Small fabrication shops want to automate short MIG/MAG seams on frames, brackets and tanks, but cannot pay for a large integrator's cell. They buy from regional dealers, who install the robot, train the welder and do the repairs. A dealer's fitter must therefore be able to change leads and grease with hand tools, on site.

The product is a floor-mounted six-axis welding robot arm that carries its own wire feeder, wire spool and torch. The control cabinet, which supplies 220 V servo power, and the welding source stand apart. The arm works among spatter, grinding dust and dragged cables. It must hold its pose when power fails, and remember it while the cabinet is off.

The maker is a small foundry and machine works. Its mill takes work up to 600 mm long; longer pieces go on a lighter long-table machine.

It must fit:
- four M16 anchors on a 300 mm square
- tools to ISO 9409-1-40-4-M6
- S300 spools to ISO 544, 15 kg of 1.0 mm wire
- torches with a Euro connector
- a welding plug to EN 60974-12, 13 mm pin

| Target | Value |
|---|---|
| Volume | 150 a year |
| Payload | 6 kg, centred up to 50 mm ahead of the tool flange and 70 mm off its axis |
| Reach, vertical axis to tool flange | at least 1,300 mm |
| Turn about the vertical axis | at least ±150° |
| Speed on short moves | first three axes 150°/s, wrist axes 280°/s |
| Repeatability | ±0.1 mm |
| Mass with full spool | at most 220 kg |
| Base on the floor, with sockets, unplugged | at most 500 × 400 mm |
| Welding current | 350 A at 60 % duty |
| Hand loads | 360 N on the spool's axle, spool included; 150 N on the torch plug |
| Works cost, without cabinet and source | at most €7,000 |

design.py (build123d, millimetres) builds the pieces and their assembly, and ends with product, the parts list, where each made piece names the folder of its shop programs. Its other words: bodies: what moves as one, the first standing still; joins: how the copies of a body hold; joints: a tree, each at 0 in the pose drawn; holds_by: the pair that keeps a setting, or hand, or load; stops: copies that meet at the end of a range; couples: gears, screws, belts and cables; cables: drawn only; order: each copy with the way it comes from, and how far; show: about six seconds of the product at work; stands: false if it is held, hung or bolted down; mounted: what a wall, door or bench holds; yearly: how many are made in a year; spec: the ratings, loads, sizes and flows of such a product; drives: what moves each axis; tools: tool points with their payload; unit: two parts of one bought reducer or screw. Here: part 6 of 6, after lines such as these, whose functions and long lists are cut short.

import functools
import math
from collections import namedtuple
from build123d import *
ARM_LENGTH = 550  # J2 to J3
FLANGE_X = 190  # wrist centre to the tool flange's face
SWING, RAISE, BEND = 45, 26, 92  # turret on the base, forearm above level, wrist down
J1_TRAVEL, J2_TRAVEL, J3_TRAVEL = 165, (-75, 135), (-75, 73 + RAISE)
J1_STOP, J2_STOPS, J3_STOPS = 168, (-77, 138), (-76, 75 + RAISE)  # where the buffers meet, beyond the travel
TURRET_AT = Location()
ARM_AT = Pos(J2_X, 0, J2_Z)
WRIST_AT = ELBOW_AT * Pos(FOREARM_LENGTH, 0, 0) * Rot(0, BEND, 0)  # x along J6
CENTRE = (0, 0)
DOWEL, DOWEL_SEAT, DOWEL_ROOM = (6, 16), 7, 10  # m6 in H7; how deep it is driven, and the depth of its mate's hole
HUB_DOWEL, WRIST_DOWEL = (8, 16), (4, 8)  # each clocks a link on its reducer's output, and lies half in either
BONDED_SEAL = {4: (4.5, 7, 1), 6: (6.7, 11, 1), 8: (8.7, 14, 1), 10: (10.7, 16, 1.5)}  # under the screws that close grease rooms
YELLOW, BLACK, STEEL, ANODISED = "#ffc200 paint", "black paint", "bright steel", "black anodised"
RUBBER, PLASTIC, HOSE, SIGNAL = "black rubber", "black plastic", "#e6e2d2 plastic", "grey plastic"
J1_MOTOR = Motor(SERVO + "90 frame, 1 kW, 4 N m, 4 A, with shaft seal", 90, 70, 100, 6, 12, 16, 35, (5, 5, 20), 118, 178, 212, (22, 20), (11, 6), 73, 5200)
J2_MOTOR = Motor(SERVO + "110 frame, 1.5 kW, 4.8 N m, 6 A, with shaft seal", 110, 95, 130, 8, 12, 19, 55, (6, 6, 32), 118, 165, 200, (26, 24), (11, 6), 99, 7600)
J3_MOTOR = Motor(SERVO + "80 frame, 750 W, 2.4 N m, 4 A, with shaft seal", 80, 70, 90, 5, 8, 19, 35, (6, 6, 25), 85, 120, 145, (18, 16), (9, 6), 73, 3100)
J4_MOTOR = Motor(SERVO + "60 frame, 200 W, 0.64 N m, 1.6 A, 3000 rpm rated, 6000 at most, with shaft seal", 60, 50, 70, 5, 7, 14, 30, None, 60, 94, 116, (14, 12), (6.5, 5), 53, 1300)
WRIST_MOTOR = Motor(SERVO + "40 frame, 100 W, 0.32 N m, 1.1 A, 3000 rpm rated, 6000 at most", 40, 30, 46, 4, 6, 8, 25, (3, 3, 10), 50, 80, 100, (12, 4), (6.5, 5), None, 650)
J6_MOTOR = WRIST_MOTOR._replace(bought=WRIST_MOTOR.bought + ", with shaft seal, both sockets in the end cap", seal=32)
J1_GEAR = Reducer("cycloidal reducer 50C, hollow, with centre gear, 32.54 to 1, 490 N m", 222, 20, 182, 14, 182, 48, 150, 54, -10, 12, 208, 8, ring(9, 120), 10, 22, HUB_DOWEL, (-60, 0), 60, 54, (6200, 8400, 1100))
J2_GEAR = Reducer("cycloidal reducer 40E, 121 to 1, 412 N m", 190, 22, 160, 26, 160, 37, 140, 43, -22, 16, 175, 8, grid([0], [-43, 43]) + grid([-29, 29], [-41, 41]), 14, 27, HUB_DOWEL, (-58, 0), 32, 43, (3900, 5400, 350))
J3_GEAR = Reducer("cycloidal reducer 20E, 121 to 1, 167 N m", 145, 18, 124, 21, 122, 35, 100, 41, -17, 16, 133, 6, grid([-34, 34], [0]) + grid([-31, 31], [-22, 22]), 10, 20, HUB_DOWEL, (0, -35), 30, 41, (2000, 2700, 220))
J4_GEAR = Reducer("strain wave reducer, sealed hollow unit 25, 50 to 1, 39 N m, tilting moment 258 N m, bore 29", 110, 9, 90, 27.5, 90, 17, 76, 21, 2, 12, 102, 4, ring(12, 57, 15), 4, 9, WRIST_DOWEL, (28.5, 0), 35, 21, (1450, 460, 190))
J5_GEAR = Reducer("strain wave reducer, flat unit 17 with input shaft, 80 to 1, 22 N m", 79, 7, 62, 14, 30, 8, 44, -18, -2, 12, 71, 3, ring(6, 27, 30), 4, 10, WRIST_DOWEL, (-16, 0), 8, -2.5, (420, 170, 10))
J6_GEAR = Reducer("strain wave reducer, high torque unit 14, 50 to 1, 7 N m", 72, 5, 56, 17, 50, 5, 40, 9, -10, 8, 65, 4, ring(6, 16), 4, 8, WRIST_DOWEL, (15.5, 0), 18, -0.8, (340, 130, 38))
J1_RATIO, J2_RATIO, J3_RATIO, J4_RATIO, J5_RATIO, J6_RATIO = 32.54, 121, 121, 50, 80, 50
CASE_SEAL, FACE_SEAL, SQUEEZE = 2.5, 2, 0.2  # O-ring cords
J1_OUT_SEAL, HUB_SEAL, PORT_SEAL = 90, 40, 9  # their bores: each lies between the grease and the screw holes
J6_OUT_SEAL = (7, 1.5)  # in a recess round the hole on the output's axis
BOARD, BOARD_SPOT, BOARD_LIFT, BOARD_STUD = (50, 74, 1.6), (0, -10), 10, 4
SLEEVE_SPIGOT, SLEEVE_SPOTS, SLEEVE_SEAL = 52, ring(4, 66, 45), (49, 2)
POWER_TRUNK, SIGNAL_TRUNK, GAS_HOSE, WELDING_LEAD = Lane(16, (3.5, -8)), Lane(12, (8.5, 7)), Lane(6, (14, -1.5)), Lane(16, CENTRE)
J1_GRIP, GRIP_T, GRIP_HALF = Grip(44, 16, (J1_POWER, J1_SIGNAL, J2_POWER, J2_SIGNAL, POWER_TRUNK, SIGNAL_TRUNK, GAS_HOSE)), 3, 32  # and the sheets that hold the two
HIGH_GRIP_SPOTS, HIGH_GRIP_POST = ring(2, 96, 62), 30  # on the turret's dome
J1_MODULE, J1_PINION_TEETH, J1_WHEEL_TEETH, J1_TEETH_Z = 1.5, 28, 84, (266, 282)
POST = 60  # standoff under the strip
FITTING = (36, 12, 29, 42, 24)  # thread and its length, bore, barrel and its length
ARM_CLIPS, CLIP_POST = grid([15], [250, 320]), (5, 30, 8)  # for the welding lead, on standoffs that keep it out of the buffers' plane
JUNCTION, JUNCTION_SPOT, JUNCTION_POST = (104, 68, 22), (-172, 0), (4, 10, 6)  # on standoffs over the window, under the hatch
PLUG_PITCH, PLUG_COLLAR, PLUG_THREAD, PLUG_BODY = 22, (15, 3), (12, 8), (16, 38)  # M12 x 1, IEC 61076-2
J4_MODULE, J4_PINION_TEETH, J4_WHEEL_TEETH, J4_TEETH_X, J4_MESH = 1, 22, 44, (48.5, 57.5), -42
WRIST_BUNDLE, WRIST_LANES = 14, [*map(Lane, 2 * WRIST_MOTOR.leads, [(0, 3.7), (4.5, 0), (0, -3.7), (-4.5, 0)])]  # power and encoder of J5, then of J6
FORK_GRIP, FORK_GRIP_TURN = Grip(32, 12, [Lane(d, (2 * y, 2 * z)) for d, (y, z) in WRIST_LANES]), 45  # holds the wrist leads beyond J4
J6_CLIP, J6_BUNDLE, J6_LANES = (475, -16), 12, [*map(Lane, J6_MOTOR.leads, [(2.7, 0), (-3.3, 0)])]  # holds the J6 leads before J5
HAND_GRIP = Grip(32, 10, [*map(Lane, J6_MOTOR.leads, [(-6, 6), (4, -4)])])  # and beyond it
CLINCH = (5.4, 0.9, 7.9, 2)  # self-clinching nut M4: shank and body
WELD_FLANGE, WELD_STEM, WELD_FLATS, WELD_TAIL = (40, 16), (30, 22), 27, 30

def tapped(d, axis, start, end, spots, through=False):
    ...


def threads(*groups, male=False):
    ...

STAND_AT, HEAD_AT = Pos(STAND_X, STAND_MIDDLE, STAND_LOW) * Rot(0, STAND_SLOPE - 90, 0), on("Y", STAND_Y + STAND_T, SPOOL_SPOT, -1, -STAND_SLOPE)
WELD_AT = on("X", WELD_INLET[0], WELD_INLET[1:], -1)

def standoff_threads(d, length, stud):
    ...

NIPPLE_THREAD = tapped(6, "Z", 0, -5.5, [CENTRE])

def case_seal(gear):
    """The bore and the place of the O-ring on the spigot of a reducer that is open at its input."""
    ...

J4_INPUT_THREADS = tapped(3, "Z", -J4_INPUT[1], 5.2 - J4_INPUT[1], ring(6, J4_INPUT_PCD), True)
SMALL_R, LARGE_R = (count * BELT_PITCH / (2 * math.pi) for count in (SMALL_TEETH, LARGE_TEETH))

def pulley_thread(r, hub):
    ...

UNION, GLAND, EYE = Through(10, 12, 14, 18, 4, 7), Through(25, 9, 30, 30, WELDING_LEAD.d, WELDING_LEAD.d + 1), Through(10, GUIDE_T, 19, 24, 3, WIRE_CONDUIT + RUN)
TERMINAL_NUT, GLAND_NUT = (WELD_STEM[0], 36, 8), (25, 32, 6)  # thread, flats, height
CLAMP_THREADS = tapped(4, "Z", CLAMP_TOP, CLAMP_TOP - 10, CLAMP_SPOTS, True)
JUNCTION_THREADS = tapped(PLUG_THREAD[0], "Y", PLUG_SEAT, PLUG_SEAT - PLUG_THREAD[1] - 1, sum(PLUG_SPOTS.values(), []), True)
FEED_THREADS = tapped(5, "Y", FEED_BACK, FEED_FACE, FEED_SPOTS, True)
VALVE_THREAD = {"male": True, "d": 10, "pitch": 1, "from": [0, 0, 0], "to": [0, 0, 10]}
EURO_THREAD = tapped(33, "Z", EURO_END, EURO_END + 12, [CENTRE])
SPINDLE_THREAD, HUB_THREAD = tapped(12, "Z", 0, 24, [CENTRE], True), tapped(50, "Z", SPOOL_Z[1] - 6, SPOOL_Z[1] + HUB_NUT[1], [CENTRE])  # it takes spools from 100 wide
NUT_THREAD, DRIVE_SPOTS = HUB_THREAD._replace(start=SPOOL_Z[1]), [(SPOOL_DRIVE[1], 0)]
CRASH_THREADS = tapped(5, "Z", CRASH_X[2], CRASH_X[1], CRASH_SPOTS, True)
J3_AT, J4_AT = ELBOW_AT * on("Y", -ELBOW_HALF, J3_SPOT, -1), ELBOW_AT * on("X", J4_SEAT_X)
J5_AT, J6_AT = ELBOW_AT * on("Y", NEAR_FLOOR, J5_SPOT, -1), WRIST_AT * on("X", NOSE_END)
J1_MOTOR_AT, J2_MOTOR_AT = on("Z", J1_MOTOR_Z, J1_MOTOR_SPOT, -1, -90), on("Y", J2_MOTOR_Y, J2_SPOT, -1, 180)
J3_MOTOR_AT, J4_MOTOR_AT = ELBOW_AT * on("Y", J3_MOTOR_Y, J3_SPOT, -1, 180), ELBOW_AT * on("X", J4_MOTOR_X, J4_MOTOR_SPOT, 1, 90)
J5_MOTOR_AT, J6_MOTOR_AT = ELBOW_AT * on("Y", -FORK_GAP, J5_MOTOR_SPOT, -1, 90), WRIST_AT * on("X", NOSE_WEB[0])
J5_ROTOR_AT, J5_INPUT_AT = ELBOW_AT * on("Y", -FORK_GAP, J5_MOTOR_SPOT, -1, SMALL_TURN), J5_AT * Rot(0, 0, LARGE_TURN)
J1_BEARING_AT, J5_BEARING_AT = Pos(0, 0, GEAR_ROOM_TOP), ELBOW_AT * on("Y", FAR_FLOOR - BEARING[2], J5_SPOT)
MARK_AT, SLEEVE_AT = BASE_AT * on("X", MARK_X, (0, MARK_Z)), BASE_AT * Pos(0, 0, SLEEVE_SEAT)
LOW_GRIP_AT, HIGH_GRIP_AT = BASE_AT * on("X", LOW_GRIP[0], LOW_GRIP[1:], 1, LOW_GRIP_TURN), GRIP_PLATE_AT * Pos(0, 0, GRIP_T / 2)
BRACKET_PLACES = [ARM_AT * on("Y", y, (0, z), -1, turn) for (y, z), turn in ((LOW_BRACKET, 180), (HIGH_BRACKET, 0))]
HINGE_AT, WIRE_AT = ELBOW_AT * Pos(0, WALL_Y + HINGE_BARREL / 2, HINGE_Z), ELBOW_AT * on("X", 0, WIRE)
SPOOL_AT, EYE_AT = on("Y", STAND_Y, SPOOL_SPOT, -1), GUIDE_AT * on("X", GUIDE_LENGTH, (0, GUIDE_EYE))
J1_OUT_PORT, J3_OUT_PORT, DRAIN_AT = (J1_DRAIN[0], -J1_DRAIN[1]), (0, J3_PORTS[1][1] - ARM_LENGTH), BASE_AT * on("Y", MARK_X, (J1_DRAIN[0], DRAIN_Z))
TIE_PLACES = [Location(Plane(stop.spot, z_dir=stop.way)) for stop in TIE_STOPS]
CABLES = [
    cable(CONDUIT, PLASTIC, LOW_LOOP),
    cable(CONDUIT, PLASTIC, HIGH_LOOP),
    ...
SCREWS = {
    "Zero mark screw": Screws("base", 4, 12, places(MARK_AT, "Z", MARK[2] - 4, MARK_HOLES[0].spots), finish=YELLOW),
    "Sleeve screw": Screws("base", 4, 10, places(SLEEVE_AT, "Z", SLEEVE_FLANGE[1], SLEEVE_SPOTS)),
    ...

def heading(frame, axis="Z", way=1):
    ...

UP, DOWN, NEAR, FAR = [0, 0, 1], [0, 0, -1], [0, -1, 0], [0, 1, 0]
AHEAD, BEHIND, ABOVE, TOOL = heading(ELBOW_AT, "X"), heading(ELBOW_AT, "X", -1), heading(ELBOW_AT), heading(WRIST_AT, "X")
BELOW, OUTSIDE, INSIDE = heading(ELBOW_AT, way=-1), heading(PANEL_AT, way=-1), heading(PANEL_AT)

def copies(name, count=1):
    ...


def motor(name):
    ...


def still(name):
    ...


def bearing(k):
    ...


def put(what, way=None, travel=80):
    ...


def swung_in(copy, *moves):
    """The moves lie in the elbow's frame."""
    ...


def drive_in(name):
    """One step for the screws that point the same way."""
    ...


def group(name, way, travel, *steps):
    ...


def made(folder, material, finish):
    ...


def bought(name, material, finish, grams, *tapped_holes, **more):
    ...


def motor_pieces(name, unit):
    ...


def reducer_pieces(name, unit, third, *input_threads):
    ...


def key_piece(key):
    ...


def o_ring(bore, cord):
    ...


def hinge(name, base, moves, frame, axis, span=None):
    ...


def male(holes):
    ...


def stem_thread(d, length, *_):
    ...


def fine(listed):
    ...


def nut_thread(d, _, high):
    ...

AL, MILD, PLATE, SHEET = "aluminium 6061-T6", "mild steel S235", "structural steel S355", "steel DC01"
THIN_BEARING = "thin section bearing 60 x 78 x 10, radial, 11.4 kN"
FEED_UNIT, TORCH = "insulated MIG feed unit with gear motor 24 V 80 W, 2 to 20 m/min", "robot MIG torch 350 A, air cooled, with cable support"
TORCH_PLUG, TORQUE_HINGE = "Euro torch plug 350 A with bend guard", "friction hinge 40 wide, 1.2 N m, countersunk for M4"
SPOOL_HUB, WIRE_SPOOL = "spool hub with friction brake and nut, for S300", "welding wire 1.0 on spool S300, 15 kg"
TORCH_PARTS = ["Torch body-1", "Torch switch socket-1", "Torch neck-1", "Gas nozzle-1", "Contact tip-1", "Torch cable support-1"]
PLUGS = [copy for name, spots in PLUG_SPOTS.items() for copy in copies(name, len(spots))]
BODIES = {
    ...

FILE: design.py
    "turret": ["Turret-1", "J1 reducer case-1", "J1 case O-ring-1", *bearing(1)[:2], "Lip seal-1", *copies("Grease nipple", 2), *copies("Small port seal", 2), *still("J1"), "Motor O-ring-1", "J2 reducer case-1", "J2 case O-ring-1",
               *still("J2"), "J2 motor O-ring-1", "Straight conduit fitting-1", "Harness plate-1", *copies("Harness standoff", 2), "Harness clamp-2", "Harness liner-1", "Welding lead clip-1",
               "Spool arm foot-1", "Spool arm-1", "Spool arm head-1", "Spool arm plug-1", "Wire guide-1", "Wire eye-1", "Spool spindle-1", "Terminal bracket-1", "Welding terminal-1", "Terminal nut-1"],
    "lower arm": ["Lower arm-1", "J2 reducer output-1", "J3 reducer output-1", *copies("Hub O-ring", 2), *copies("Port O-ring", 2), *copies("Small port seal", 4)[2:], "Shoulder port seal-1",
                  *copies("Strip standoff", 2), "Cable strip-1", *copies("Conduit bracket", 2), *copies("Conduit clamp", 2), *copies("Cable tie", len(TIE_PLACES)), *copies("Hub dowel", 3)[1:], *copies("Buffer", 3),
                  *copies("Clip standoff", 2), *copies("Welding lead clip", 3)[1:]],
    "elbow": ["Side plate-1", "Elbow housing-1", *copies("Elbow dowel", 2), "Elbow hatch-1", "Conduit box-1", "Straight conduit fitting-2", "Junction block-1", *copies("Elbow grommet", 2), "J3 reducer case-1", "J3 case O-ring-1", *still("J3"),
              "Motor O-ring-2", "J4 gear case-1", "J4 lip seal-1", *copies("J4 O-ring", 2), "Small port seal-5", "Port plug-1", *still("J4"), "J4 reducer case-1", "Forearm collar-1", "Wrist lead clip-1",
              *copies("Junction standoff", 4), *PLUGS,
              *copies("Welding lead clip", 5)[3:], "Roll guard-1", "Roll guard nut-1", "Wire inlet-1", "Wire inlet nut-1", *copies("Feeder spacer", 6), "Feeder foot-1", "Feeder case-1", "Feeder partition-1",
              "Hinge fixed leaf-1", "Feed unit frame-1", "Inlet pressure knob-1", "Outlet pressure knob-1", "Feed motor-1", "Gas valve-1", "Valve nut-1", *copies("Feeder grommet", 3),
              "Welding lead gland-1", "Gland nut-1", *copies("Partition grommet", 2), "Euro socket-1", *copies("Lock nut", 4), "Torch plug nut-1", "Torch plug body-1", "Torch plug tail-1", "Torch plug guard-1"],
    "forearm": ["J4 reducer output-1", "Wrist dowel-1", "J4 output disc-1", "Cable liner-1", "Forearm tube-1", "Wrist fork-1", *copies("Wrist cover", 2), "Motor guard-1", *still("J5"), "J5 belt-1",
                "J5 reducer case-1", *bearing(2)[:2], "Tube dowel-1", "Fork dowel-1", "Lead plate-1", "Wrist lead clamp-1", "J6 lead clip-1"],
    "wrist": ["J5 reducer output-1", "Wrist dowel-2", "Wrist body-1", "Trunnion-1", bearing(2)[2], "Wrist nose-1", *still("J6"), "J6 reducer case-1",
              "J6 lead clamp-1", "J6 case O-ring-1", "J6 motor O-ring-1", *copies("J6 screw seal", 5)],
    "tool": ["J6 reducer output-1", "J6 output O-ring-1", "J6 screw seal-6", "Wrist dowel-3", "Tool flange-1", "Flange dowel-1", "Collision mount-1", "Torch holder-1", "Torch cap-1", "Torch pin-1", *TORCH_PARTS],
    "J1 input": ["J1 centre gear-1", bearing(1)[2]],
    "J1 rotor": ["J1 rotor-1", "J1 key-1", "J1 pinion-1", "J1 pinion washer-1"],
    "J2 rotor": ["J2 rotor-1", "J2 key-1", "J2 input gear-1"],
    "J3 rotor": ["J3 rotor-1", "J3 key-1", "J3 input gear-1"],
    "J4 input": ["J4 input shaft-1", "J4 wheel-1"],
    "J4 rotor": ["J4 rotor-1", "J4 pinion-1"],
    "J5 input": ["J5 input shaft-1", "Wrist key-3", "Large pulley-1"],
    "J5 rotor": ["J5 rotor-1", "Wrist key-1", "Small pulley-1"],
    "J6 rotor": ["J6 rotor-1", "Wrist key-2", "J6 wave generator-1"],
    "lid": ["Feeder lid-1", "Hinge moving leaf-1", *copies("Lock nut", 6)[4:]],
    "spool": ["Spool hub-1", "Spool nut-1", "Spool-1", "Welding wire-1"],
}


# The input gears of J2, J3 and J6 are listed with their reducers, as they are sold; a fitter screws each to its motor's shaft first
def reducer(name, third):
    return put([f"{name} reducer case-1", f"{name} reducer output-1", f"{name} {third}-1"])


def sealed_reducer(name, third, out, back, *on_face):
    return [reducer(name, third), put(f"{name} case O-ring-1", back, 30), put(list(on_face), out, 10)]


ORDER = [
    put("Base-1"), put("Zero mark-1", heading(MARK_AT), 20), *drive_in("Zero mark screw"),
    *group("sleeve", UP, 80, put("Cable sleeve-1"), put("Sleeve O-ring-1", DOWN, 20)), *drive_in("Sleeve screw"),
    *group("stop", UP, 70, put("J1 stop pin-1"), put("J1 stop bush-1", UP, 25)), *drive_in("J1 buffer screw"), put("Drain seal-1", heading(DRAIN_AT), 10), *drive_in("J1 drain screw"),
    *group("harness bracket", DOWN, 180, put("Harness bracket-1"), put("Harness clamp-1", heading(LOW_GRIP_AT), 15)), *drive_in("Harness bracket screw"),
    *group("panel", OUTSIDE, 60, put("Connector panel-1"), put(["Harness socket-1", "Encoder socket-1"], OUTSIDE, 20), *drive_in("Socket screw"), put("Hose union-1", OUTSIDE, 25),
           put("Union nut-1", INSIDE, 20), *drive_in("Earth screw"), put("Earth terminal-1", INSIDE, 12), put("Earth nut-1", INSIDE, 12)), *drive_in("Panel screw"),
    put([*copies("Board standoff", 4), "Battery grommet-1"], UP, 15), put("Battery board-1", UP, 10), *drive_in("Board screw"), put("Battery cover-1", UP, 45), *drive_in("Battery cover screw"),
    *group("turret", UP, 160, put("Turret-1"), put("Lip seal-1", DOWN, 100),
           *group("J1 reducer", DOWN, 90, *sealed_reducer("J1", "centre gear", DOWN, UP, "J1 output O-ring-1", "Port O-ring-3", "Hub dowel-1"), put(bearing(1), UP, 20)), *drive_in("J1 case screw")), *drive_in("J1 output screw"),
    put("Grease nipple-1", UP, 10), put("Grease nipple-2", FAR, 110), put("Small port seal-1", UP, 10), put("Small port seal-2", FAR, 110), *drive_in("Turret grease screw"),
    put(copies("Harness standoff", 2), UP, 15),
    *group("harness plate", UP, 200, put("Harness plate-1"), put("Harness clamp-2", UP, 15), put("Harness liner-1", DOWN, 15), *drive_in("Harness liner screw")), *drive_in("Harness plate screw"),
    put("Welding lead clip-1", UP, 10), *drive_in("Turret clip screw"),
    *group("J1 drive", UP, 260, put(motor("J1")), put("Motor O-ring-1", DOWN, 45), put("J1 key-1", heading(J1_MOTOR_AT, "X"), 10), put("J1 pinion-1", DOWN, 40), put("J1 pinion washer-1", DOWN, 10),
           *drive_in("J1 pinion screw")), *drive_in("J1 motor screw"),
    *group("J2 reducer", NEAR, 130, *sealed_reducer("J2", "input gear", NEAR, FAR, "Hub O-ring-1", "Port O-ring-1", "Hub dowel-2")), *drive_in("J2 case screw"),
    *group("J2 drive", FAR, 180, put(motor("J2")), put("J2 motor O-ring-1", NEAR, 60), put("J2 key-1", heading(J2_MOTOR_AT, "X"), 10)), *drive_in("J2 motor screw"), *drive_in("J2 input screw"),
    put("Straight conduit fitting-1", NEAR, 45),
    *group("lower arm", NEAR, 110, put("Lower arm-1"), put([*copies("Buffer", 3), *copies("Clip standoff", 2)], FAR, 10), put(copies("Welding lead clip", 3)[1:], FAR, 10),
           *drive_in("Arm buffer screw"), *drive_in("Arm clip screw")),
    *drive_in("Shoulder hub screw"), put("Shoulder port seal-1", NEAR, 10), *drive_in("Shoulder vent screw"),
    *group("elbow", FAR, 120, put("Side plate-1"), put(copies("Elbow dowel", 2), FAR, 15),
           *group("J3 reducer", NEAR, 50, *sealed_reducer("J3", "input gear", NEAR, FAR, "Hub O-ring-2", "Port O-ring-2", "Hub dowel-3")), *drive_in("J3 case screw"),
           *group("J3 drive", FAR, 50, put(motor("J3")), put("Motor O-ring-2", NEAR, 40), put("J3 key-1", heading(J3_MOTOR_AT, "X"), 10)), *drive_in("J3 motor screw"), *drive_in("J3 input screw"),
           put([*copies("Junction standoff", 4), "Wrist lead clip-1"], FAR, 20), put("Elbow clip screw-1", FAR, 10),
           *group("tub", FAR, 180, put("Elbow housing-1"), put("Port plug-1", FAR, 15), put("Elbow grommet-1", BELOW, 15), put("Elbow grommet-2", BEHIND, 15),
                  {"group": "J4 drive", "steps": [put(motor("J4")), put("J4 O-ring-1", AHEAD, 35), put("J4 pinion-1", AHEAD, 40), *drive_in("J4 set screw"), put("J4 gear case-1", AHEAD, 70), *drive_in("J4 motor screw"),
                                                  put(["J4 lip seal-1", "J4 O-ring-2"], AHEAD, 40), put("Small port seal-5", FAR, 15), *drive_in("J4 grease screw")]},
                  swung_in("@J4 drive", (-10, 0, 0), (0, -130, 0)), *drive_in("Gear case screw"), put("Welding lead clip-4", BELOW, 10), put("Elbow clip screw-2", BELOW, 10)),
           *drive_in("Side plate screw"), *drive_in("Mount screw"),
           put("Conduit box-1", NEAR, 20), *drive_in("Conduit box screw"), put("Straight conduit fitting-2", NEAR, 20)),
    *drive_in("Elbow hub screw"), put(copies("Small port seal", 4)[2:], NEAR, 10), *drive_in("Elbow grease screw"),
    put(copies("Strip standoff", 2), NEAR, 90), put("Cable strip-1", NEAR, 20), *drive_in("Strip screw"),
    *[step for k, at in enumerate(BRACKET_PLACES) for step in group(f"bracket {k + 1}", NEAR, 70, put(f"Conduit bracket-{k + 1}"), put(f"Conduit clamp-{k + 1}", FAR, 60),
                                                                    put(copies("Clamp screw")[2 * k:2 * k + 2], NEAR, 12))], *drive_in("Bracket screw"),
    put("Forearm collar-1", AHEAD, 10),
    *group("J4 reducer", AHEAD, 80, reducer("J4", "input shaft"), put("Wrist dowel-1", AHEAD, 10), put("J4 wheel-1", BEHIND, 10), *drive_in("J4 wheel screw")), *drive_in("J4 case screw"), *drive_in("Collar screw"),
    *group("disc", AHEAD, 100, put("J4 output disc-1"), put("Cable liner-1", AHEAD, 100), *drive_in("Liner screw")), *drive_in("J4 output screw"),
    put("Tube dowel-1", AHEAD, 10), put("Forearm tube-1", AHEAD, 20), *drive_in("Tube flange screw"),
    *group("wrist", AHEAD, 60, put("Wrist fork-1"), put("Motor guard-1", AHEAD, 210), *drive_in("Guard screw"),
           *group("lead plate", BEHIND, 15, put("Lead plate-1"), put("Wrist lead clamp-1", AHEAD, 15)), *drive_in("Lead plate screw"), put("J6 lead clip-1", FAR, 20), *drive_in("Fork clip screw"),
           *group("J5 reducer", NEAR, 50, reducer("J5", "input shaft"), put("Wrist dowel-2", FAR, 10), put("Wrist key-3", heading(J5_INPUT_AT, "X"), 10), put("Large pulley-1", NEAR, 20), *drive_in("Large pulley set screw"))[:1],
           put("Wrist body-1", TOOL, 110), put("@J5 reducer", NEAR, 50), *drive_in("J5 case screw"), *drive_in("J5 output screw"),
           *group("trunnion", FAR, 45, put("Trunnion-1"), put(bearing(2), NEAR, 25), put("J6 lead clamp-1", NEAR, 15)), *drive_in("Trunnion screw"), *drive_in("Wrist vent screw"),
           *group("J5 drive", FAR, 140, put(motor("J5")), put("Wrist key-1", heading(J5_ROTOR_AT, "X"), 10), put("Small pulley-1", NEAR, 20), *drive_in("Small pulley set screw")),
           put("J5 belt-1", NEAR, 20), *drive_in("J5 motor screw"),
           *group("J6 drive", TOOL, 110, put(motor("J6")), put("Wrist key-2", heading(J6_MOTOR_AT, "X"), 10), put("J6 motor O-ring-1", TOOL, 30), put("Wrist nose-1", TOOL, 45),
                  put(copies("J6 screw seal", 4), TOOL, 30), *drive_in("J6 motor screw")),
           *group("J6 reducer", TOOL, 30, *sealed_reducer("J6", "wave generator", TOOL, heading(J6_AT, way=-1), "J6 output O-ring-1")), *drive_in("J6 case screw"), *drive_in("J6 input screw"),
           put("Wrist dowel-3", TOOL, 10), put("Tool flange-1", TOOL, 15), *drive_in("Flange screw"), put("Flange dowel-1", TOOL, 15),
           put("J6 screw seal-5", FAR, 10), *drive_in("J6 grease screw"), put("J6 screw seal-6", TOOL, 15), *drive_in("J6 vent screw")),
    put("Fork dowel-1", FAR, 20), *drive_in("Fork screw"), put("Wrist cover-1", NEAR, 20), put("Wrist cover-2", FAR, 20), *drive_in("Cover screw"),
    put("Junction block-1", FAR, 110), *drive_in("Junction screw"), put(PLUGS, FAR, 90),
    put("Elbow hatch-1", FAR, 10), *drive_in("Hatch screw"), put(copies("Cable tie", len(TIE_PLACES))) | {"in_place": "tied"},
    put(copies("Feeder spacer", 6), ABOVE, 10), put("Feeder foot-1", ABOVE, 10), *drive_in("Feeder tail screw"), put("Welding lead clip-5", ABOVE, 10), put("Elbow clip screw-3", ABOVE, 10),
    *group("feeder case", ABOVE, 20, put("Feeder case-1"), put("Roll guard nut-1", FAR, 5), put([*copies("Feeder grommet", 3), "Welding lead gland-1", "Wire inlet-1"], BEHIND, 12), put(["Gland nut-1", "Wire inlet nut-1"], AHEAD, 12)),
    *drive_in("Feeder case screw"),
    *group("feed", ABOVE, 120, put("Feeder partition-1"), put(copies("Partition grommet", 2), FAR, 10), put(["Hinge fixed leaf-1", "Hinge moving leaf-1"], FAR, 15), *drive_in("Hinge screw"),
           put("Feeder lid-1", NEAR, 10), *drive_in("Lid screw"), put(copies("Lock nut", 6)[2:], NEAR, 10),
           put(["Feed unit frame-1", "Inlet pressure knob-1", "Outlet pressure knob-1", "Feed motor-1"], NEAR, 80), *drive_in("Feed unit screw")), *drive_in("Partition screw"),
    swung_in("Gas valve-1", (26, 0, 0), (0, 0, 60)), put("Valve nut-1", BEHIND, 25),
    put("Euro socket-1", AHEAD, 35), *drive_in("Euro socket screw"), *[swung_in(nut, (-9, 0, 0), (0, -20, 0), (0, 0, 90)) for nut in copies("Lock nut", 2)],
    put([f"Torch plug {part}-1" for part in ("nut", "body", "tail", "guard")], AHEAD, 20),
    put("Roll guard-1", ABOVE, 70), *drive_in("Roll guard screw"),
    *group("spool holder", UP, 30, put("Spool arm foot-1"), put("Spool arm-1", UP, 10), put("Spool arm head-1", NEAR, 10), put("Spool arm plug-1", heading(STAND_AT), 25),
           put(["Spool spindle-1", "Spool hub-1"], NEAR, 10), put("Wire guide-1", FAR, 10), *drive_in("Spindle screw"), *drive_in("Guide screw"), put("Wire eye-1", heading(EYE_AT), 20)), *drive_in("Spool arm screw"),
    put("Terminal bracket-1", UP, 10), *drive_in("Terminal bracket screw"), put("Welding terminal-1", heading(WELD_AT), 40), put("Terminal nut-1", heading(WELD_AT, way=-1), 35),
    put(["Spool-1", "Welding wire-1"], NEAR, 120), put("Spool nut-1", NEAR, 30),
    put("Collision mount-1", TOOL, 15), *drive_in("Tool screw"), put("Torch holder-1", TOOL, 10), *drive_in("Holder screw"),
    put("Torch pin-1", heading(WRIST_AT), 30), put(TORCH_PARTS, heading(WRIST_AT), 40), put("Torch cap-1", heading(WRIST_AT), 20), *drive_in("Torch cap screw"),
]

LONG_SEAM = [(35, 22, -10, -28, -6, 29), (34, 21, 5, -28, -18, 34), (22, 10, 19, -25, -26, 24), (8, 5, 25, -19, -32, 10),
             (-7, 4, 25, -11, -36, -7), (-21, 10, 19, -2, -37, -24), (-22, 9, 6, -1, -24, -26)]
SHORT_SEAM = [(-139, 24, -9, -30, -20, 6), (-139, 25, 3, -33, -31, 12), (-138, 14, 19, -34, -34, 16), (-136, 3, 31, -36, -34, 19), (-136, 2, 20, -32, -23, 11)]


def go(angles, seconds):
    return {"move": {f"J{k + 1}": angle for k, angle in enumerate(angles)}, "seconds": seconds}


def weld(above, start, *along, travel):
    return [go(above, travel), go(start, 0.3), *[go(angles, 0.45) | {"steady": True} for angles in along[:-1]], go(along[-1], 0.3)]


product = {
    "name": "Six-axis arc welding robot, 6 kg",
    "yearly": 150,
    "pieces": {
        "Base": made("base", "cast iron", YELLOW),
        "Zero mark": made("zero_mark", AL, YELLOW),
        "Cable sleeve": made("cable_sleeve", "steel C45", STEEL),
        "Connector panel": made("connector_panel", MILD, "zinc steel"),
        "Battery board": made("battery_board", "FR4", "green"),
        "Turret": made("turret", "cast iron", YELLOW),
        "J1 pinion": made("j1_pinion", "case-hardening steel 16MnCr5", STEEL),
        "Lower arm": made("lower_arm", "ductile iron", YELLOW),
        "Cable strip": made("cable_strip", SHEET, BLACK),
        "Conduit bracket": made("conduit_bracket", SHEET, BLACK),
        "Elbow housing": made("elbow_housing", "aluminium A356", YELLOW),
        "Elbow hatch": made("elbow_hatch", SHEET, YELLOW),
        "Side plate": made("side_plate", AL, YELLOW),
        "Conduit box": made("conduit_box", AL, YELLOW),
        "J4 gear case": made("j4_gear_case", AL, "aluminium"),
        "J4 pinion": made("j4_pinion", "case-hardening steel 16MnCr5", STEEL),
        "J4 wheel": made("j4_wheel", "case-hardening steel 16MnCr5", STEEL),
        "Forearm collar": made("forearm_collar", AL, YELLOW),
        "J4 output disc": made("j4_output_disc", AL, YELLOW),

        "Cable liner": made("cable_liner", "acetal (POM)", "white plastic"),
        "Forearm tube": made("forearm_tube", AL, YELLOW),
        "Wrist fork": made("wrist_fork", AL, YELLOW),
        "Wrist cover": made("wrist_cover", AL, YELLOW),
        "Motor guard": made("motor_guard", SHEET, BLACK),
        "Wrist body": made("wrist_body", AL, YELLOW),
        "Trunnion": made("trunnion", "steel C45", STEEL),
        "Wrist nose": made("wrist_nose", AL, YELLOW),
        "Tool flange": made("tool_flange", "steel C45", "blackened steel"),
        "Torch holder": made("torch_holder", AL, ANODISED),
        "Torch cap": made("torch_cap", AL, ANODISED),
        "Feeder foot": made("feeder_foot", MILD, BLACK),
        "Feeder case": made("feeder_case", SHEET, BLACK),
        "Feeder partition": made("feeder_partition", SHEET, BLACK),
        "Feeder lid": made("feeder_lid", SHEET, BLACK),
        "Spool arm": made("spool_arm", PLATE, BLACK),
        "Wire guide": made("wire_guide", PLATE, BLACK),
        "Spool arm foot": made("spool_arm_foot", PLATE, BLACK),
        "Spool arm head": made("spool_arm_head", PLATE, BLACK),
        "Harness bracket": made("harness_bracket", MILD, "zinc steel"),
        "Harness plate": made("harness_plate", MILD, BLACK),
        "Roll guard": made("roll_guard", SHEET, BLACK),
        "J1 stop pin": made("j1_stop_pin", PLATE, "zinc steel"),
        "Harness liner": made("harness_liner", "acetal (POM)", "white plastic"),
        "Terminal bracket": made("terminal_bracket", MILD, BLACK),
        "Lead plate": made("lead_plate", MILD, "zinc steel"),
        **motor_pieces("J1", J1_MOTOR), **motor_pieces("J2", J2_MOTOR), **motor_pieces("J3", J3_MOTOR), **motor_pieces("J4", J4_MOTOR), **motor_pieces("J5", WRIST_MOTOR), **motor_pieces("J6", J6_MOTOR),
        **reducer_pieces("J1", J1_GEAR, "centre gear"), **reducer_pieces("J2", J2_GEAR, "input gear"), **reducer_pieces("J3", J3_GEAR, "input gear"),
        **reducer_pieces("J4", J4_GEAR, "input shaft", J4_INPUT_THREADS), **reducer_pieces("J5", J5_GEAR, "input shaft"), **reducer_pieces("J6", J6_GEAR, "wave generator"),
        "J1 key": key_piece(J1_MOTOR.key), "J2 key": key_piece(J2_MOTOR.key), "J3 key": key_piece(J3_MOTOR.key), "Wrist key": key_piece(WRIST_MOTOR.key),
        "J1 pinion washer": bought("washer ISO 7094 M6, 6.6 x 22 x 2", "steel", "zinc steel", 5.4),
        "Bearing outer ring": bought(THIN_BEARING, "bearing steel", "ground steel", 48.6),
        "Bearing inner ring": bought(THIN_BEARING, "bearing steel", "ground steel", 42.7),
        "Bearing balls": bought(THIN_BEARING, "steel balls in a brass cage", "brass", 11.9),
        "Lip seal": bought("rotary shaft seal 50 x 72 x 8, type A, nbr", "rubber", RUBBER, 37),
        "J4 lip seal": bought("rotary shaft seal 27 x 37 x 7, type A, fkm", "rubber", RUBBER, 6.5),
        "J4 O-ring": o_ring(J4_MOTOR.seal, FACE_SEAL),
        "Port plug": bought("blind rubber grommet for a 16 mm hole, 6 mm panel", "rubber", RUBBER, 2.6, flexible=True),
        "Buffer": bought("stop buffer 26 x 16, polyurethane on a steel sleeve for M12", "polyurethane on steel", PLASTIC, 22),
        "J1 stop bush": bought("polyurethane bush 20 x 28 x 20, 90 Shore A", "polyurethane rubber", PLASTIC, 7),
        "Sleeve O-ring": o_ring(*SLEEVE_SEAL), "Motor O-ring": o_ring(J1_MOTOR.seal, FACE_SEAL), "J2 motor O-ring": o_ring(J2_MOTOR.seal, FACE_SEAL),
        **{f"{name} case O-ring": o_ring(case_seal(unit)[0], CASE_SEAL) for name, unit in (("J1", J1_GEAR), ("J2", J2_GEAR), ("J3", J3_GEAR), ("J6", J6_GEAR))},
        "J6 motor O-ring": o_ring(J6_MOTOR.seal, FACE_SEAL), "J6 output O-ring": o_ring(*J6_OUT_SEAL),
        "J1 output O-ring": o_ring(J1_OUT_SEAL, FACE_SEAL), "Hub O-ring": o_ring(HUB_SEAL, FACE_SEAL), "Port O-ring": o_ring(PORT_SEAL, FACE_SEAL),
        **{name: bought("bonded seal M{}, {} x {} x {}, nitrile, 400 bar".format(d, *BONDED_SEAL[d]), "steel", "zinc steel", grams)
           for name, d, grams in (("J6 screw seal", 4, 0.15), ("Small port seal", 6, 0.4), ("Shoulder port seal", 8, 0.6), ("Drain seal", 10, 1.1))},
        "Grease nipple": bought("grease nipple M6, DIN 71412 A, straight", "zinc steel", "zinc steel", 3.1, male(NIPPLE_THREAD)),
        "Small pulley": bought("timing pulley HTD 3M, 24 teeth, 9 mm belt, bore 8, keyway", "aluminium 6061", "aluminium", 16, pulley_thread(SMALL_R, True)),
        "Large pulley": bought("timing pulley HTD 3M, 30 teeth, 9 mm belt, bore 8, keyway, no hub, no flanges", "aluminium 6061", "aluminium", 18, pulley_thread(LARGE_R, False)),
        "J5 belt": bought("timing belt round-tooth 3 mm, 9 wide, endless, 300 long, 100 teeth", "rubber", RUBBER, 5.9, flexible=True),
        "Harness socket": bought("heavy-duty panel connector 16B, male insert, 40 pins, 250 V 16 A, keyed", "aluminium", "grey paint", 190),
        "Encoder socket": bought("heavy-duty panel connector 10B, female insert, 42 poles, 10 A, keyed", "aluminium", "grey paint", 170),
        "Hose union": bought("bulkhead hose union M10, for 6 mm hose, 10 bar", "brass", "nickel", 22, stem_thread(*UNION)),
        "Union nut": {"bought": "ISO4035 M10"},
        "Welding terminal": bought("insulated welding panel socket EN 60974-12, 13 mm pin, 400 A, stem M30 x 1.5 with two flats", "brass in PA6", PLASTIC, 120, stem_thread(*WELD_STEM)),
        "Terminal nut": bought("locknut M30 x 1.5, brass", "brass", "nickel", 27, nut_thread(*TERMINAL_NUT)),
        "Earth terminal": bought("crimp ring terminal M6, 2.5 mm2", "tinned copper", "tin", 2),
        "Earth nut": {"bought": "ISO4032 M6"},
        "Board standoff": bought("male-female hexagon standoff M3 x 10 + 4, 5.5 across flats, brass", "brass", "brass", 2.1, standoff_threads(3, BOARD_LIFT, BOARD_STUD)),
        "Strip standoff": bought("male-female hexagon standoff M6 x 60 + 10, 10 across flats, brass", "brass", "brass", 44, standoff_threads(6, POST, 10)),
        "Harness standoff": bought("male-female hexagon standoff M6 x 30 + 10, 10 across flats, steel", "steel", "zinc steel", 20, standoff_threads(6, HIGH_GRIP_POST, 10)),
        "Clip standoff": bought("male-female hexagon standoff M5 x 30 + 8, 8 across flats, steel", "steel", "zinc steel", 13, standoff_threads(*CLIP_POST)),
        "Junction standoff": bought("male-female hexagon standoff M4 x 10 + 6, 7 across flats, brass", "brass", "brass", 3.4, standoff_threads(*JUNCTION_POST)),
        "Battery cover": bought("flanged instrument box 62 x 116 x 42, ABS, open below", "ABS", PLASTIC, 46),
        "Battery grommet": bought("rubber grommet for a 12 mm hole, 12 x 8, 8 mm panel", "rubber", RUBBER, 1.3, flexible=True),
        "Straight conduit fitting": bought("conduit fitting M36 x 2, straight, for 34 mm conduit, with strain relief", "PA6", PLASTIC, 22, stem_thread(*FITTING)),
        "Conduit clamp": bought("conduit clamp for 34 mm conduit, with two M4 inserts", "PA6", PLASTIC, 28, CLAMP_THREADS),
        "Cable tie": bought("cable tie 2.5 x 150, nylon", "PA6", "white plastic", 0.4, flexible=True),
        **{name: bought(f"split multi-hole cable grommet with strain relief for a {grip.hole} mm hole, 3 mm panel, nbr", "rubber", RUBBER, grams, flexible=True)
           for name, grip, grams in (("Harness clamp", J1_GRIP, 22), ("Wrist lead clamp", FORK_GRIP, 12), ("J6 lead clamp", HAND_GRIP, 11))},
        **{name: bought(f"cushioned cable clamp for {d} mm, steel band 12 wide with rubber liner, hole for M5", "zinc steel", "zinc steel", grams)
           for name, d, grams in (("Welding lead clip", WELDING_LEAD.d, 8), ("Wrist lead clip", WRIST_BUNDLE, 7), ("J6 lead clip", J6_BUNDLE, 6.5))},
        "Partition grommet": bought("rubber grommet for a 12 mm hole, 12 x 8, 3 mm panel", "rubber", RUBBER, 1, flexible=True),
        "Junction block": bought("potted distribution box for two trunk cables, 11 coded M12 sockets, 250 V", "PA6", "grey plastic", 220, fine(threads(JUNCTION_THREADS))),
        **{name: bought(f"moulded cable plug M12 x 1, {kind}", "brass in PA6", PLASTIC, 14, fine(stem_thread(*PLUG_THREAD))) for name, kind in (
            ("Motor plug", "power coding, 5 poles and earth, 250 V 12 A"), ("Encoder plug", "A-coded, 8 poles, screened, 30 V 2 A"), ("Feeder plug", "T-coded, 63 V 12 A"), ("Switch plug", "B-coded, 60 V 4 A"))},
        "Elbow grommet": bought("rubber grommet for a 22 mm hole, 22 x 16, 6 mm panel", "rubber", RUBBER, 2.8, flexible=True),
        "Feeder grommet": bought("rubber grommet for a 12 mm hole, 12 x 8, 2 mm panel", "rubber", RUBBER, 1, flexible=True),
        "Welding lead gland": bought("cable gland M25 x 1.5, cable 9 to 17 mm, nylon", "PA6", PLASTIC, 19, stem_thread(*GLAND)),
        "Gland nut": bought("locknut M25 x 1.5, nylon", "PA6", PLASTIC, 2.7, nut_thread(*GLAND_NUT)),
        **{name: bought("insulating quick connector M10 for a 12 mm wire conduit", "PA6", "#7a6a66 plastic", 7, stem_thread(*EYE)) for name in ("Wire eye", "Wire inlet")},
        "Wire inlet nut": {"bought": "ISO4035 M10"},
        "Roll guard nut": bought("self-clinching nut M4 for 2 mm sheet", "steel", "zinc steel", 0.7, tapped(4, "Z", -CLINCH[1], CLINCH[3], [CENTRE], True)),
        "Spool arm plug": bought("ribbed end plug for square tube 50 x 50 x 4", "LDPE", PLASTIC, 16),
        "Hub dowel": {"bought": "ISO2338 {}x{}".format(*HUB_DOWEL)},
        **{name: {"bought": "ISO2338 {}x{}".format(*WRIST_DOWEL)} for name in ("Wrist dowel", "Tube dowel", "Torch pin")},
        **{name: {"bought": "ISO2338 {}x{}".format(*DOWEL)} for name in ("Flange dowel", "Elbow dowel", "Fork dowel")},
        "Collision mount": bought("torch collision mount with 24 V switch, for ISO 9409-1-40-4-M6", "aluminium", ANODISED, 420, CRASH_THREADS),
        "Torch body": bought(TORCH, "brass in PA6", "dark grey plastic", 420),
        "Torch switch socket": bought(TORCH, "brass", "brass", 5),
        "Torch neck": bought(TORCH, "brass", "nickel", 150),
        "Gas nozzle": bought(TORCH, "copper", "dark grey steel", 33),
        "Contact tip": bought(TORCH, "copper", "copper", 13),
        "Torch cable support": bought(TORCH, "PA6", "dark grey plastic", 65),
        "Feeder spacer": bought("spacer sleeve 6.4 x 14 x 6, aluminium", "aluminium", "aluminium", 2),
        "Hinge fixed leaf": bought(TORQUE_HINGE, "zinc die-cast", BLACK, 34),
        "Hinge moving leaf": bought(TORQUE_HINGE, "zinc die-cast", BLACK, 25),
        "Feed unit frame": bought(FEED_UNIT, "PA6-GF30", "dark grey plastic", 520, FEED_THREADS),
        "Inlet pressure knob": bought(FEED_UNIT, "PA6", "dark grey plastic", 25),
        "Outlet pressure knob": bought(FEED_UNIT, "PA6", "dark grey plastic", 25),
        "Feed motor": bought(FEED_UNIT, "steel", BLACK, 850),
        "Gas valve": bought("gas solenoid valve 2/2, 24 V 5 W, bulkhead M10x1", "brass", "brass", 130, [VALVE_THREAD]),
        "Valve nut": {"bought": "ISO4035 M10x1"},
        "Euro socket": bought("Euro torch socket 350 A with insulating flange", "brass in PA6", PLASTIC, 320, male(EURO_THREAD)),
        "Lock nut": {"bought": "ISO10511 M4"},
        "Torch plug nut": bought(TORCH_PLUG, "PA6", PLASTIC, 90, EURO_THREAD),
        "Torch plug body": bought(TORCH_PLUG, "PA6", "#4a7fa8 plastic", 190),
        "Torch plug tail": bought(TORCH_PLUG, "PA6", PLASTIC, 50),
        "Torch plug guard": bought(TORCH_PLUG, "steel", "blackened steel", 70),
        "Spool spindle": bought(SPOOL_HUB, "steel", "zinc steel", 400, SPINDLE_THREAD),
        "Spool hub": bought(SPOOL_HUB, "PA6", PLASTIC, 260, male(HUB_THREAD)),
        "Spool nut": bought("hand nut M50x3 for a spool hub", "PA6", PLASTIC, 75, NUT_THREAD),
        "Spool": bought(WIRE_SPOOL, "PS", "#6f727c plastic", 700, prop=True),
        "Welding wire": bought(WIRE_SPOOL, "copper-coated steel", "copper", 15000, prop=True),
        **{name: {"bought": f"{screws.standard} M{screws.d}x{screws.length}", "finish": screws.finish} for name, screws in SCREWS.items()},
    },
    "bodies": {body: members + [copy for name in SCREWS if SCREWS[name].body == body for copy in copies(name)] for body, members in BODIES.items()},
    "joins": [
        ["Lip seal-1", "Turret-1", "press"], ["J4 lip seal-1", "J4 gear case-1", "press"], ["Bearing inner ring-1", "J1 centre gear-1", "press"], ["Bearing inner ring-2", "Trunnion-1", "press"],
        ["Harness clamp-1", "Harness bracket-1", "press"], ["Harness clamp-2", "Harness plate-1", "press"], ["Torch body-1", "Torch cap-1", "clamp"], ["Roll guard nut-1", "Feeder case-1", "press"],
        ["Wrist lead clamp-1", "Lead plate-1", "press"], ["J6 lead clamp-1", "Trunnion-1", "press"], ["J1 stop bush-1", "J1 stop pin-1", "press"],
        ["Spool arm-1", "Spool arm foot-1", "weld"], ["Spool arm head-1", "Spool arm-1", "weld"], ["Spool arm plug-1", "Spool arm-1", "press"],
        # The dowels are a drive fit, m6 in H7; the fork's stands out to be drawn, and the others lie captive. They are drawn at their nominal size
        ["Tube dowel-1", "J4 output disc-1", "press"], ["Fork dowel-1", "Wrist fork-1", "press"],
        ["Flange dowel-1", "Tool flange-1", "press"], ["Torch pin-1", "Torch holder-1", "press"], *[[dowel, "Side plate-1", "press"] for dowel in copies("Elbow dowel", 2)],
        *[[dowel, f"J{k + 1} reducer output-1", "press"] for k, dowel in enumerate(copies("Hub dowel", 3) + copies("Wrist dowel", 3))],
    ],
    "joints": [
        hinge("J1", "base", "turret", TURRET_AT, UP, [-J1_TRAVEL - SWING, J1_TRAVEL - SWING]),
        # The controller couples two limits: J2 goes back beyond -25 only with J3 above -50, and beyond -65 only with J3 above -40, which keeps the elbow's tail, the gas hose and the feeder's leads off the J1 motor
        hinge("J2", "turret", "lower arm", ARM_AT, FAR, list(J2_TRAVEL)),
        # J3 ends where the conduit box nears the lower arm, and where the wrist nears the shoulder drum: at its stop that gap is 70 or more, however J4 is turned
        hinge("J3", "lower arm", "elbow", ARM_AT * Pos(0, 0, ARM_LENGTH), FAR, list(J3_TRAVEL)),
        hinge("J4", "elbow", "forearm", J4_AT, AHEAD, [-180, 180]),
        hinge("J5", "forearm", "wrist", WRIST_AT, FAR, [-120 - BEND, 120 - BEND]),
        hinge("J6", "wrist", "tool", J6_AT, TOOL, [-360, 360]),
        hinge("J1 input", "turret", "J1 input", J1_BEARING_AT, UP), hinge("J1 rotor", "turret", "J1 rotor", J1_MOTOR_AT, UP),
        hinge("J2 rotor", "turret", "J2 rotor", J2_MOTOR_AT, FAR), hinge("J3 rotor", "elbow", "J3 rotor", J3_MOTOR_AT, FAR),
        hinge("J4 input", "elbow", "J4 input", J4_AT, AHEAD), hinge("J4 rotor", "elbow", "J4 rotor", J4_MOTOR_AT, AHEAD),
        hinge("J5 input", "forearm", "J5 input", J5_AT, FAR), hinge("J5 rotor", "forearm", "J5 rotor", J5_MOTOR_AT, FAR),
        hinge("J6 rotor", "wrist", "J6 rotor", J6_MOTOR_AT, TOOL),
        hinge("lid", "elbow", "lid", HINGE_AT, AHEAD, [-95, 25]) | {"holds_by": ["Hinge fixed leaf-1", "Hinge moving leaf-1"]},
        hinge("spool", "turret", "spool", SPOOL_AT, FAR) | {"holds_by": ["Spool spindle-1", "Spool hub-1"]},
    ],
    "stops": [{"joint": joint, "at": at, "between": [buffer, link]} for joint, at, buffer, link in (
        ("J1", -J1_STOP - SWING, "J1 stop bush-1", "Turret-1"), ("J1", J1_STOP - SWING, "J1 stop bush-1", "Turret-1"), ("J2", J2_STOPS[0], "Buffer-1", "Turret-1"), ("J2", J2_STOPS[1], "Buffer-1", "Turret-1"),
        ("J3", J3_STOPS[0], "Buffer-2", "Side plate-1"), ("J3", J3_STOPS[1], "Buffer-3", "Side plate-1"))],
    "couples": [
        {"follows": "J1 input", "drive": "J1", "ratio": -J1_RATIO, "between": ["J1 centre gear-1", "J1 reducer output-1"], "unit": True},
        {"follows": "J1 rotor", "drive": "J1 input", "ratio": -J1_WHEEL_TEETH / J1_PINION_TEETH, "between": ["J1 pinion-1", "J1 centre gear-1"]},
        {"follows": "J2 rotor", "drive": "J2", "ratio": J2_RATIO, "between": ["J2 input gear-1", "J2 reducer output-1"], "unit": True},
        {"follows": "J3 rotor", "drive": "J3", "ratio": -J3_RATIO, "between": ["J3 input gear-1", "J3 reducer output-1"], "unit": True},
        {"follows": "J4 input", "drive": "J4", "ratio": -J4_RATIO, "between": ["J4 input shaft-1", "J4 reducer output-1"], "unit": True},
        {"follows": "J4 rotor", "drive": "J4 input", "ratio": -J4_WHEEL_TEETH / J4_PINION_TEETH, "between": ["J4 pinion-1", "J4 wheel-1"]},
        {"follows": "J5 input", "drive": "J5", "ratio": -J5_RATIO, "between": ["J5 input shaft-1", "J5 reducer output-1"], "unit": True},
        {"follows": "J5 rotor", "drive": "J5 input", "between": ["Small pulley-1", "Large pulley-1"], "belt": "J5 belt-1"},
        {"follows": "J6 rotor", "drive": "J6", "ratio": -J6_RATIO, "between": ["J6 wave generator-1", "J6 reducer output-1"], "unit": True},
    ],
    # Each rating is the lesser of the reducer's own and what its motor gives through it. The speeds are those of short moves,
    # which the servos make above their rated speed and on their peak torque; a seam asks a tenth of them
    "drives": [
        {"joint": joint, "by": unit[:2], "rated": rated, "peak": peak, "speed": speed, "brake": True}
        for joint, unit, rated, peak, speed in (("J1", motor("J1"), 330, 980, 170), ("J2", motor("J2"), 412, 1030, 170), ("J3", motor("J3"), 167, 412, 185),
                                                ("J4", motor("J4"), 33, 98, 330), ("J5", motor("J5"), 22, 43, 320), ("J6", motor("J6"), 7, 23, 520))],
    "tools": [{"on": "Tool flange-1", "at": list((WRIST_AT * Pos(FLANGE_X, 0, 0)).position), "payload_kg": 6}],
    # Supply, from the cabinet, through the harness socket, whose pins take the power, and the encoder socket:
    #   three-phase 220 V from six servo drivers, through the breaker and the contactor that the stop buttons drop; each driver trips on its motor's overload:
    #     J1 4 A (12 peak) and J2 6 A (18 peak), each by its own 1.5 mm2 power cable; each phase of J2 takes two 16 A pins of the power socket;
    #     J3 4 A (12 peak) on 1 mm2, J4 1.6 A, J5 and J6 1.1 A on 0.5 mm2, by the 28 cores of the power trunk, the junction block and a 12 A plug each
    #   24 V 4 A from the six brake relays, in each motor's power cable
    #   5 V 1 A from the drivers to the six encoders, by the J1 and J2 encoder cables and the signal trunk;
    #     3.6 V from the battery board to the signal socket, while the cabinet is off; a diode and a resistor guard the cell
    #   24 V 5 A, fused in the welder, to the feed motor (on 1 mm2) and the gas valve, by the power trunk and two grey leads
    #   the collision switch opens the stop circuit: its lead, torch cable, Euro socket, third grey lead, junction block, signal trunk
    #   welding current, 350 A at 60 % duty and 34 V (70 V idle): welding terminal, 70 mm2 lead, Euro socket, torch cable; it returns through the work;
    #     the welder's own lead hangs free to the terminal on the turret, with slack for J1; on the arm the lead runs in free air, in clips of its own;
    #     spool, wire conduit and its two connectors, feed plate, socket collar and torch handle keep the wire off the earthed arm
    #   protective earth: power socket, earth lead, earth screw, and a core in each power cable
    "cables": CABLES,
    "order": ORDER,
    "show": [*weld(*LONG_SEAM, travel=0.8), *weld(*SHORT_SEAM, travel=1.4), go((0, 0, 0, 0, 0, 0), 1.2)],
    "stands": False,
    "mounted": ["Base-1"],
    "spec": {"grams": 175000, "volts": 220, "mates": [["Tool flange-1", "PCD 40"], ["Base-1", "holes 300"]],
             # the payload; a full spool with a hand leaning on it; a hand on the torch plug
             "loads": [{"on": copy, "newtons": newtons, "way": DOWN} for copy, newtons in (("Tool flange-1", 60), ("Spool spindle-1", 360), ("Torch plug body-1", 150))]},
}
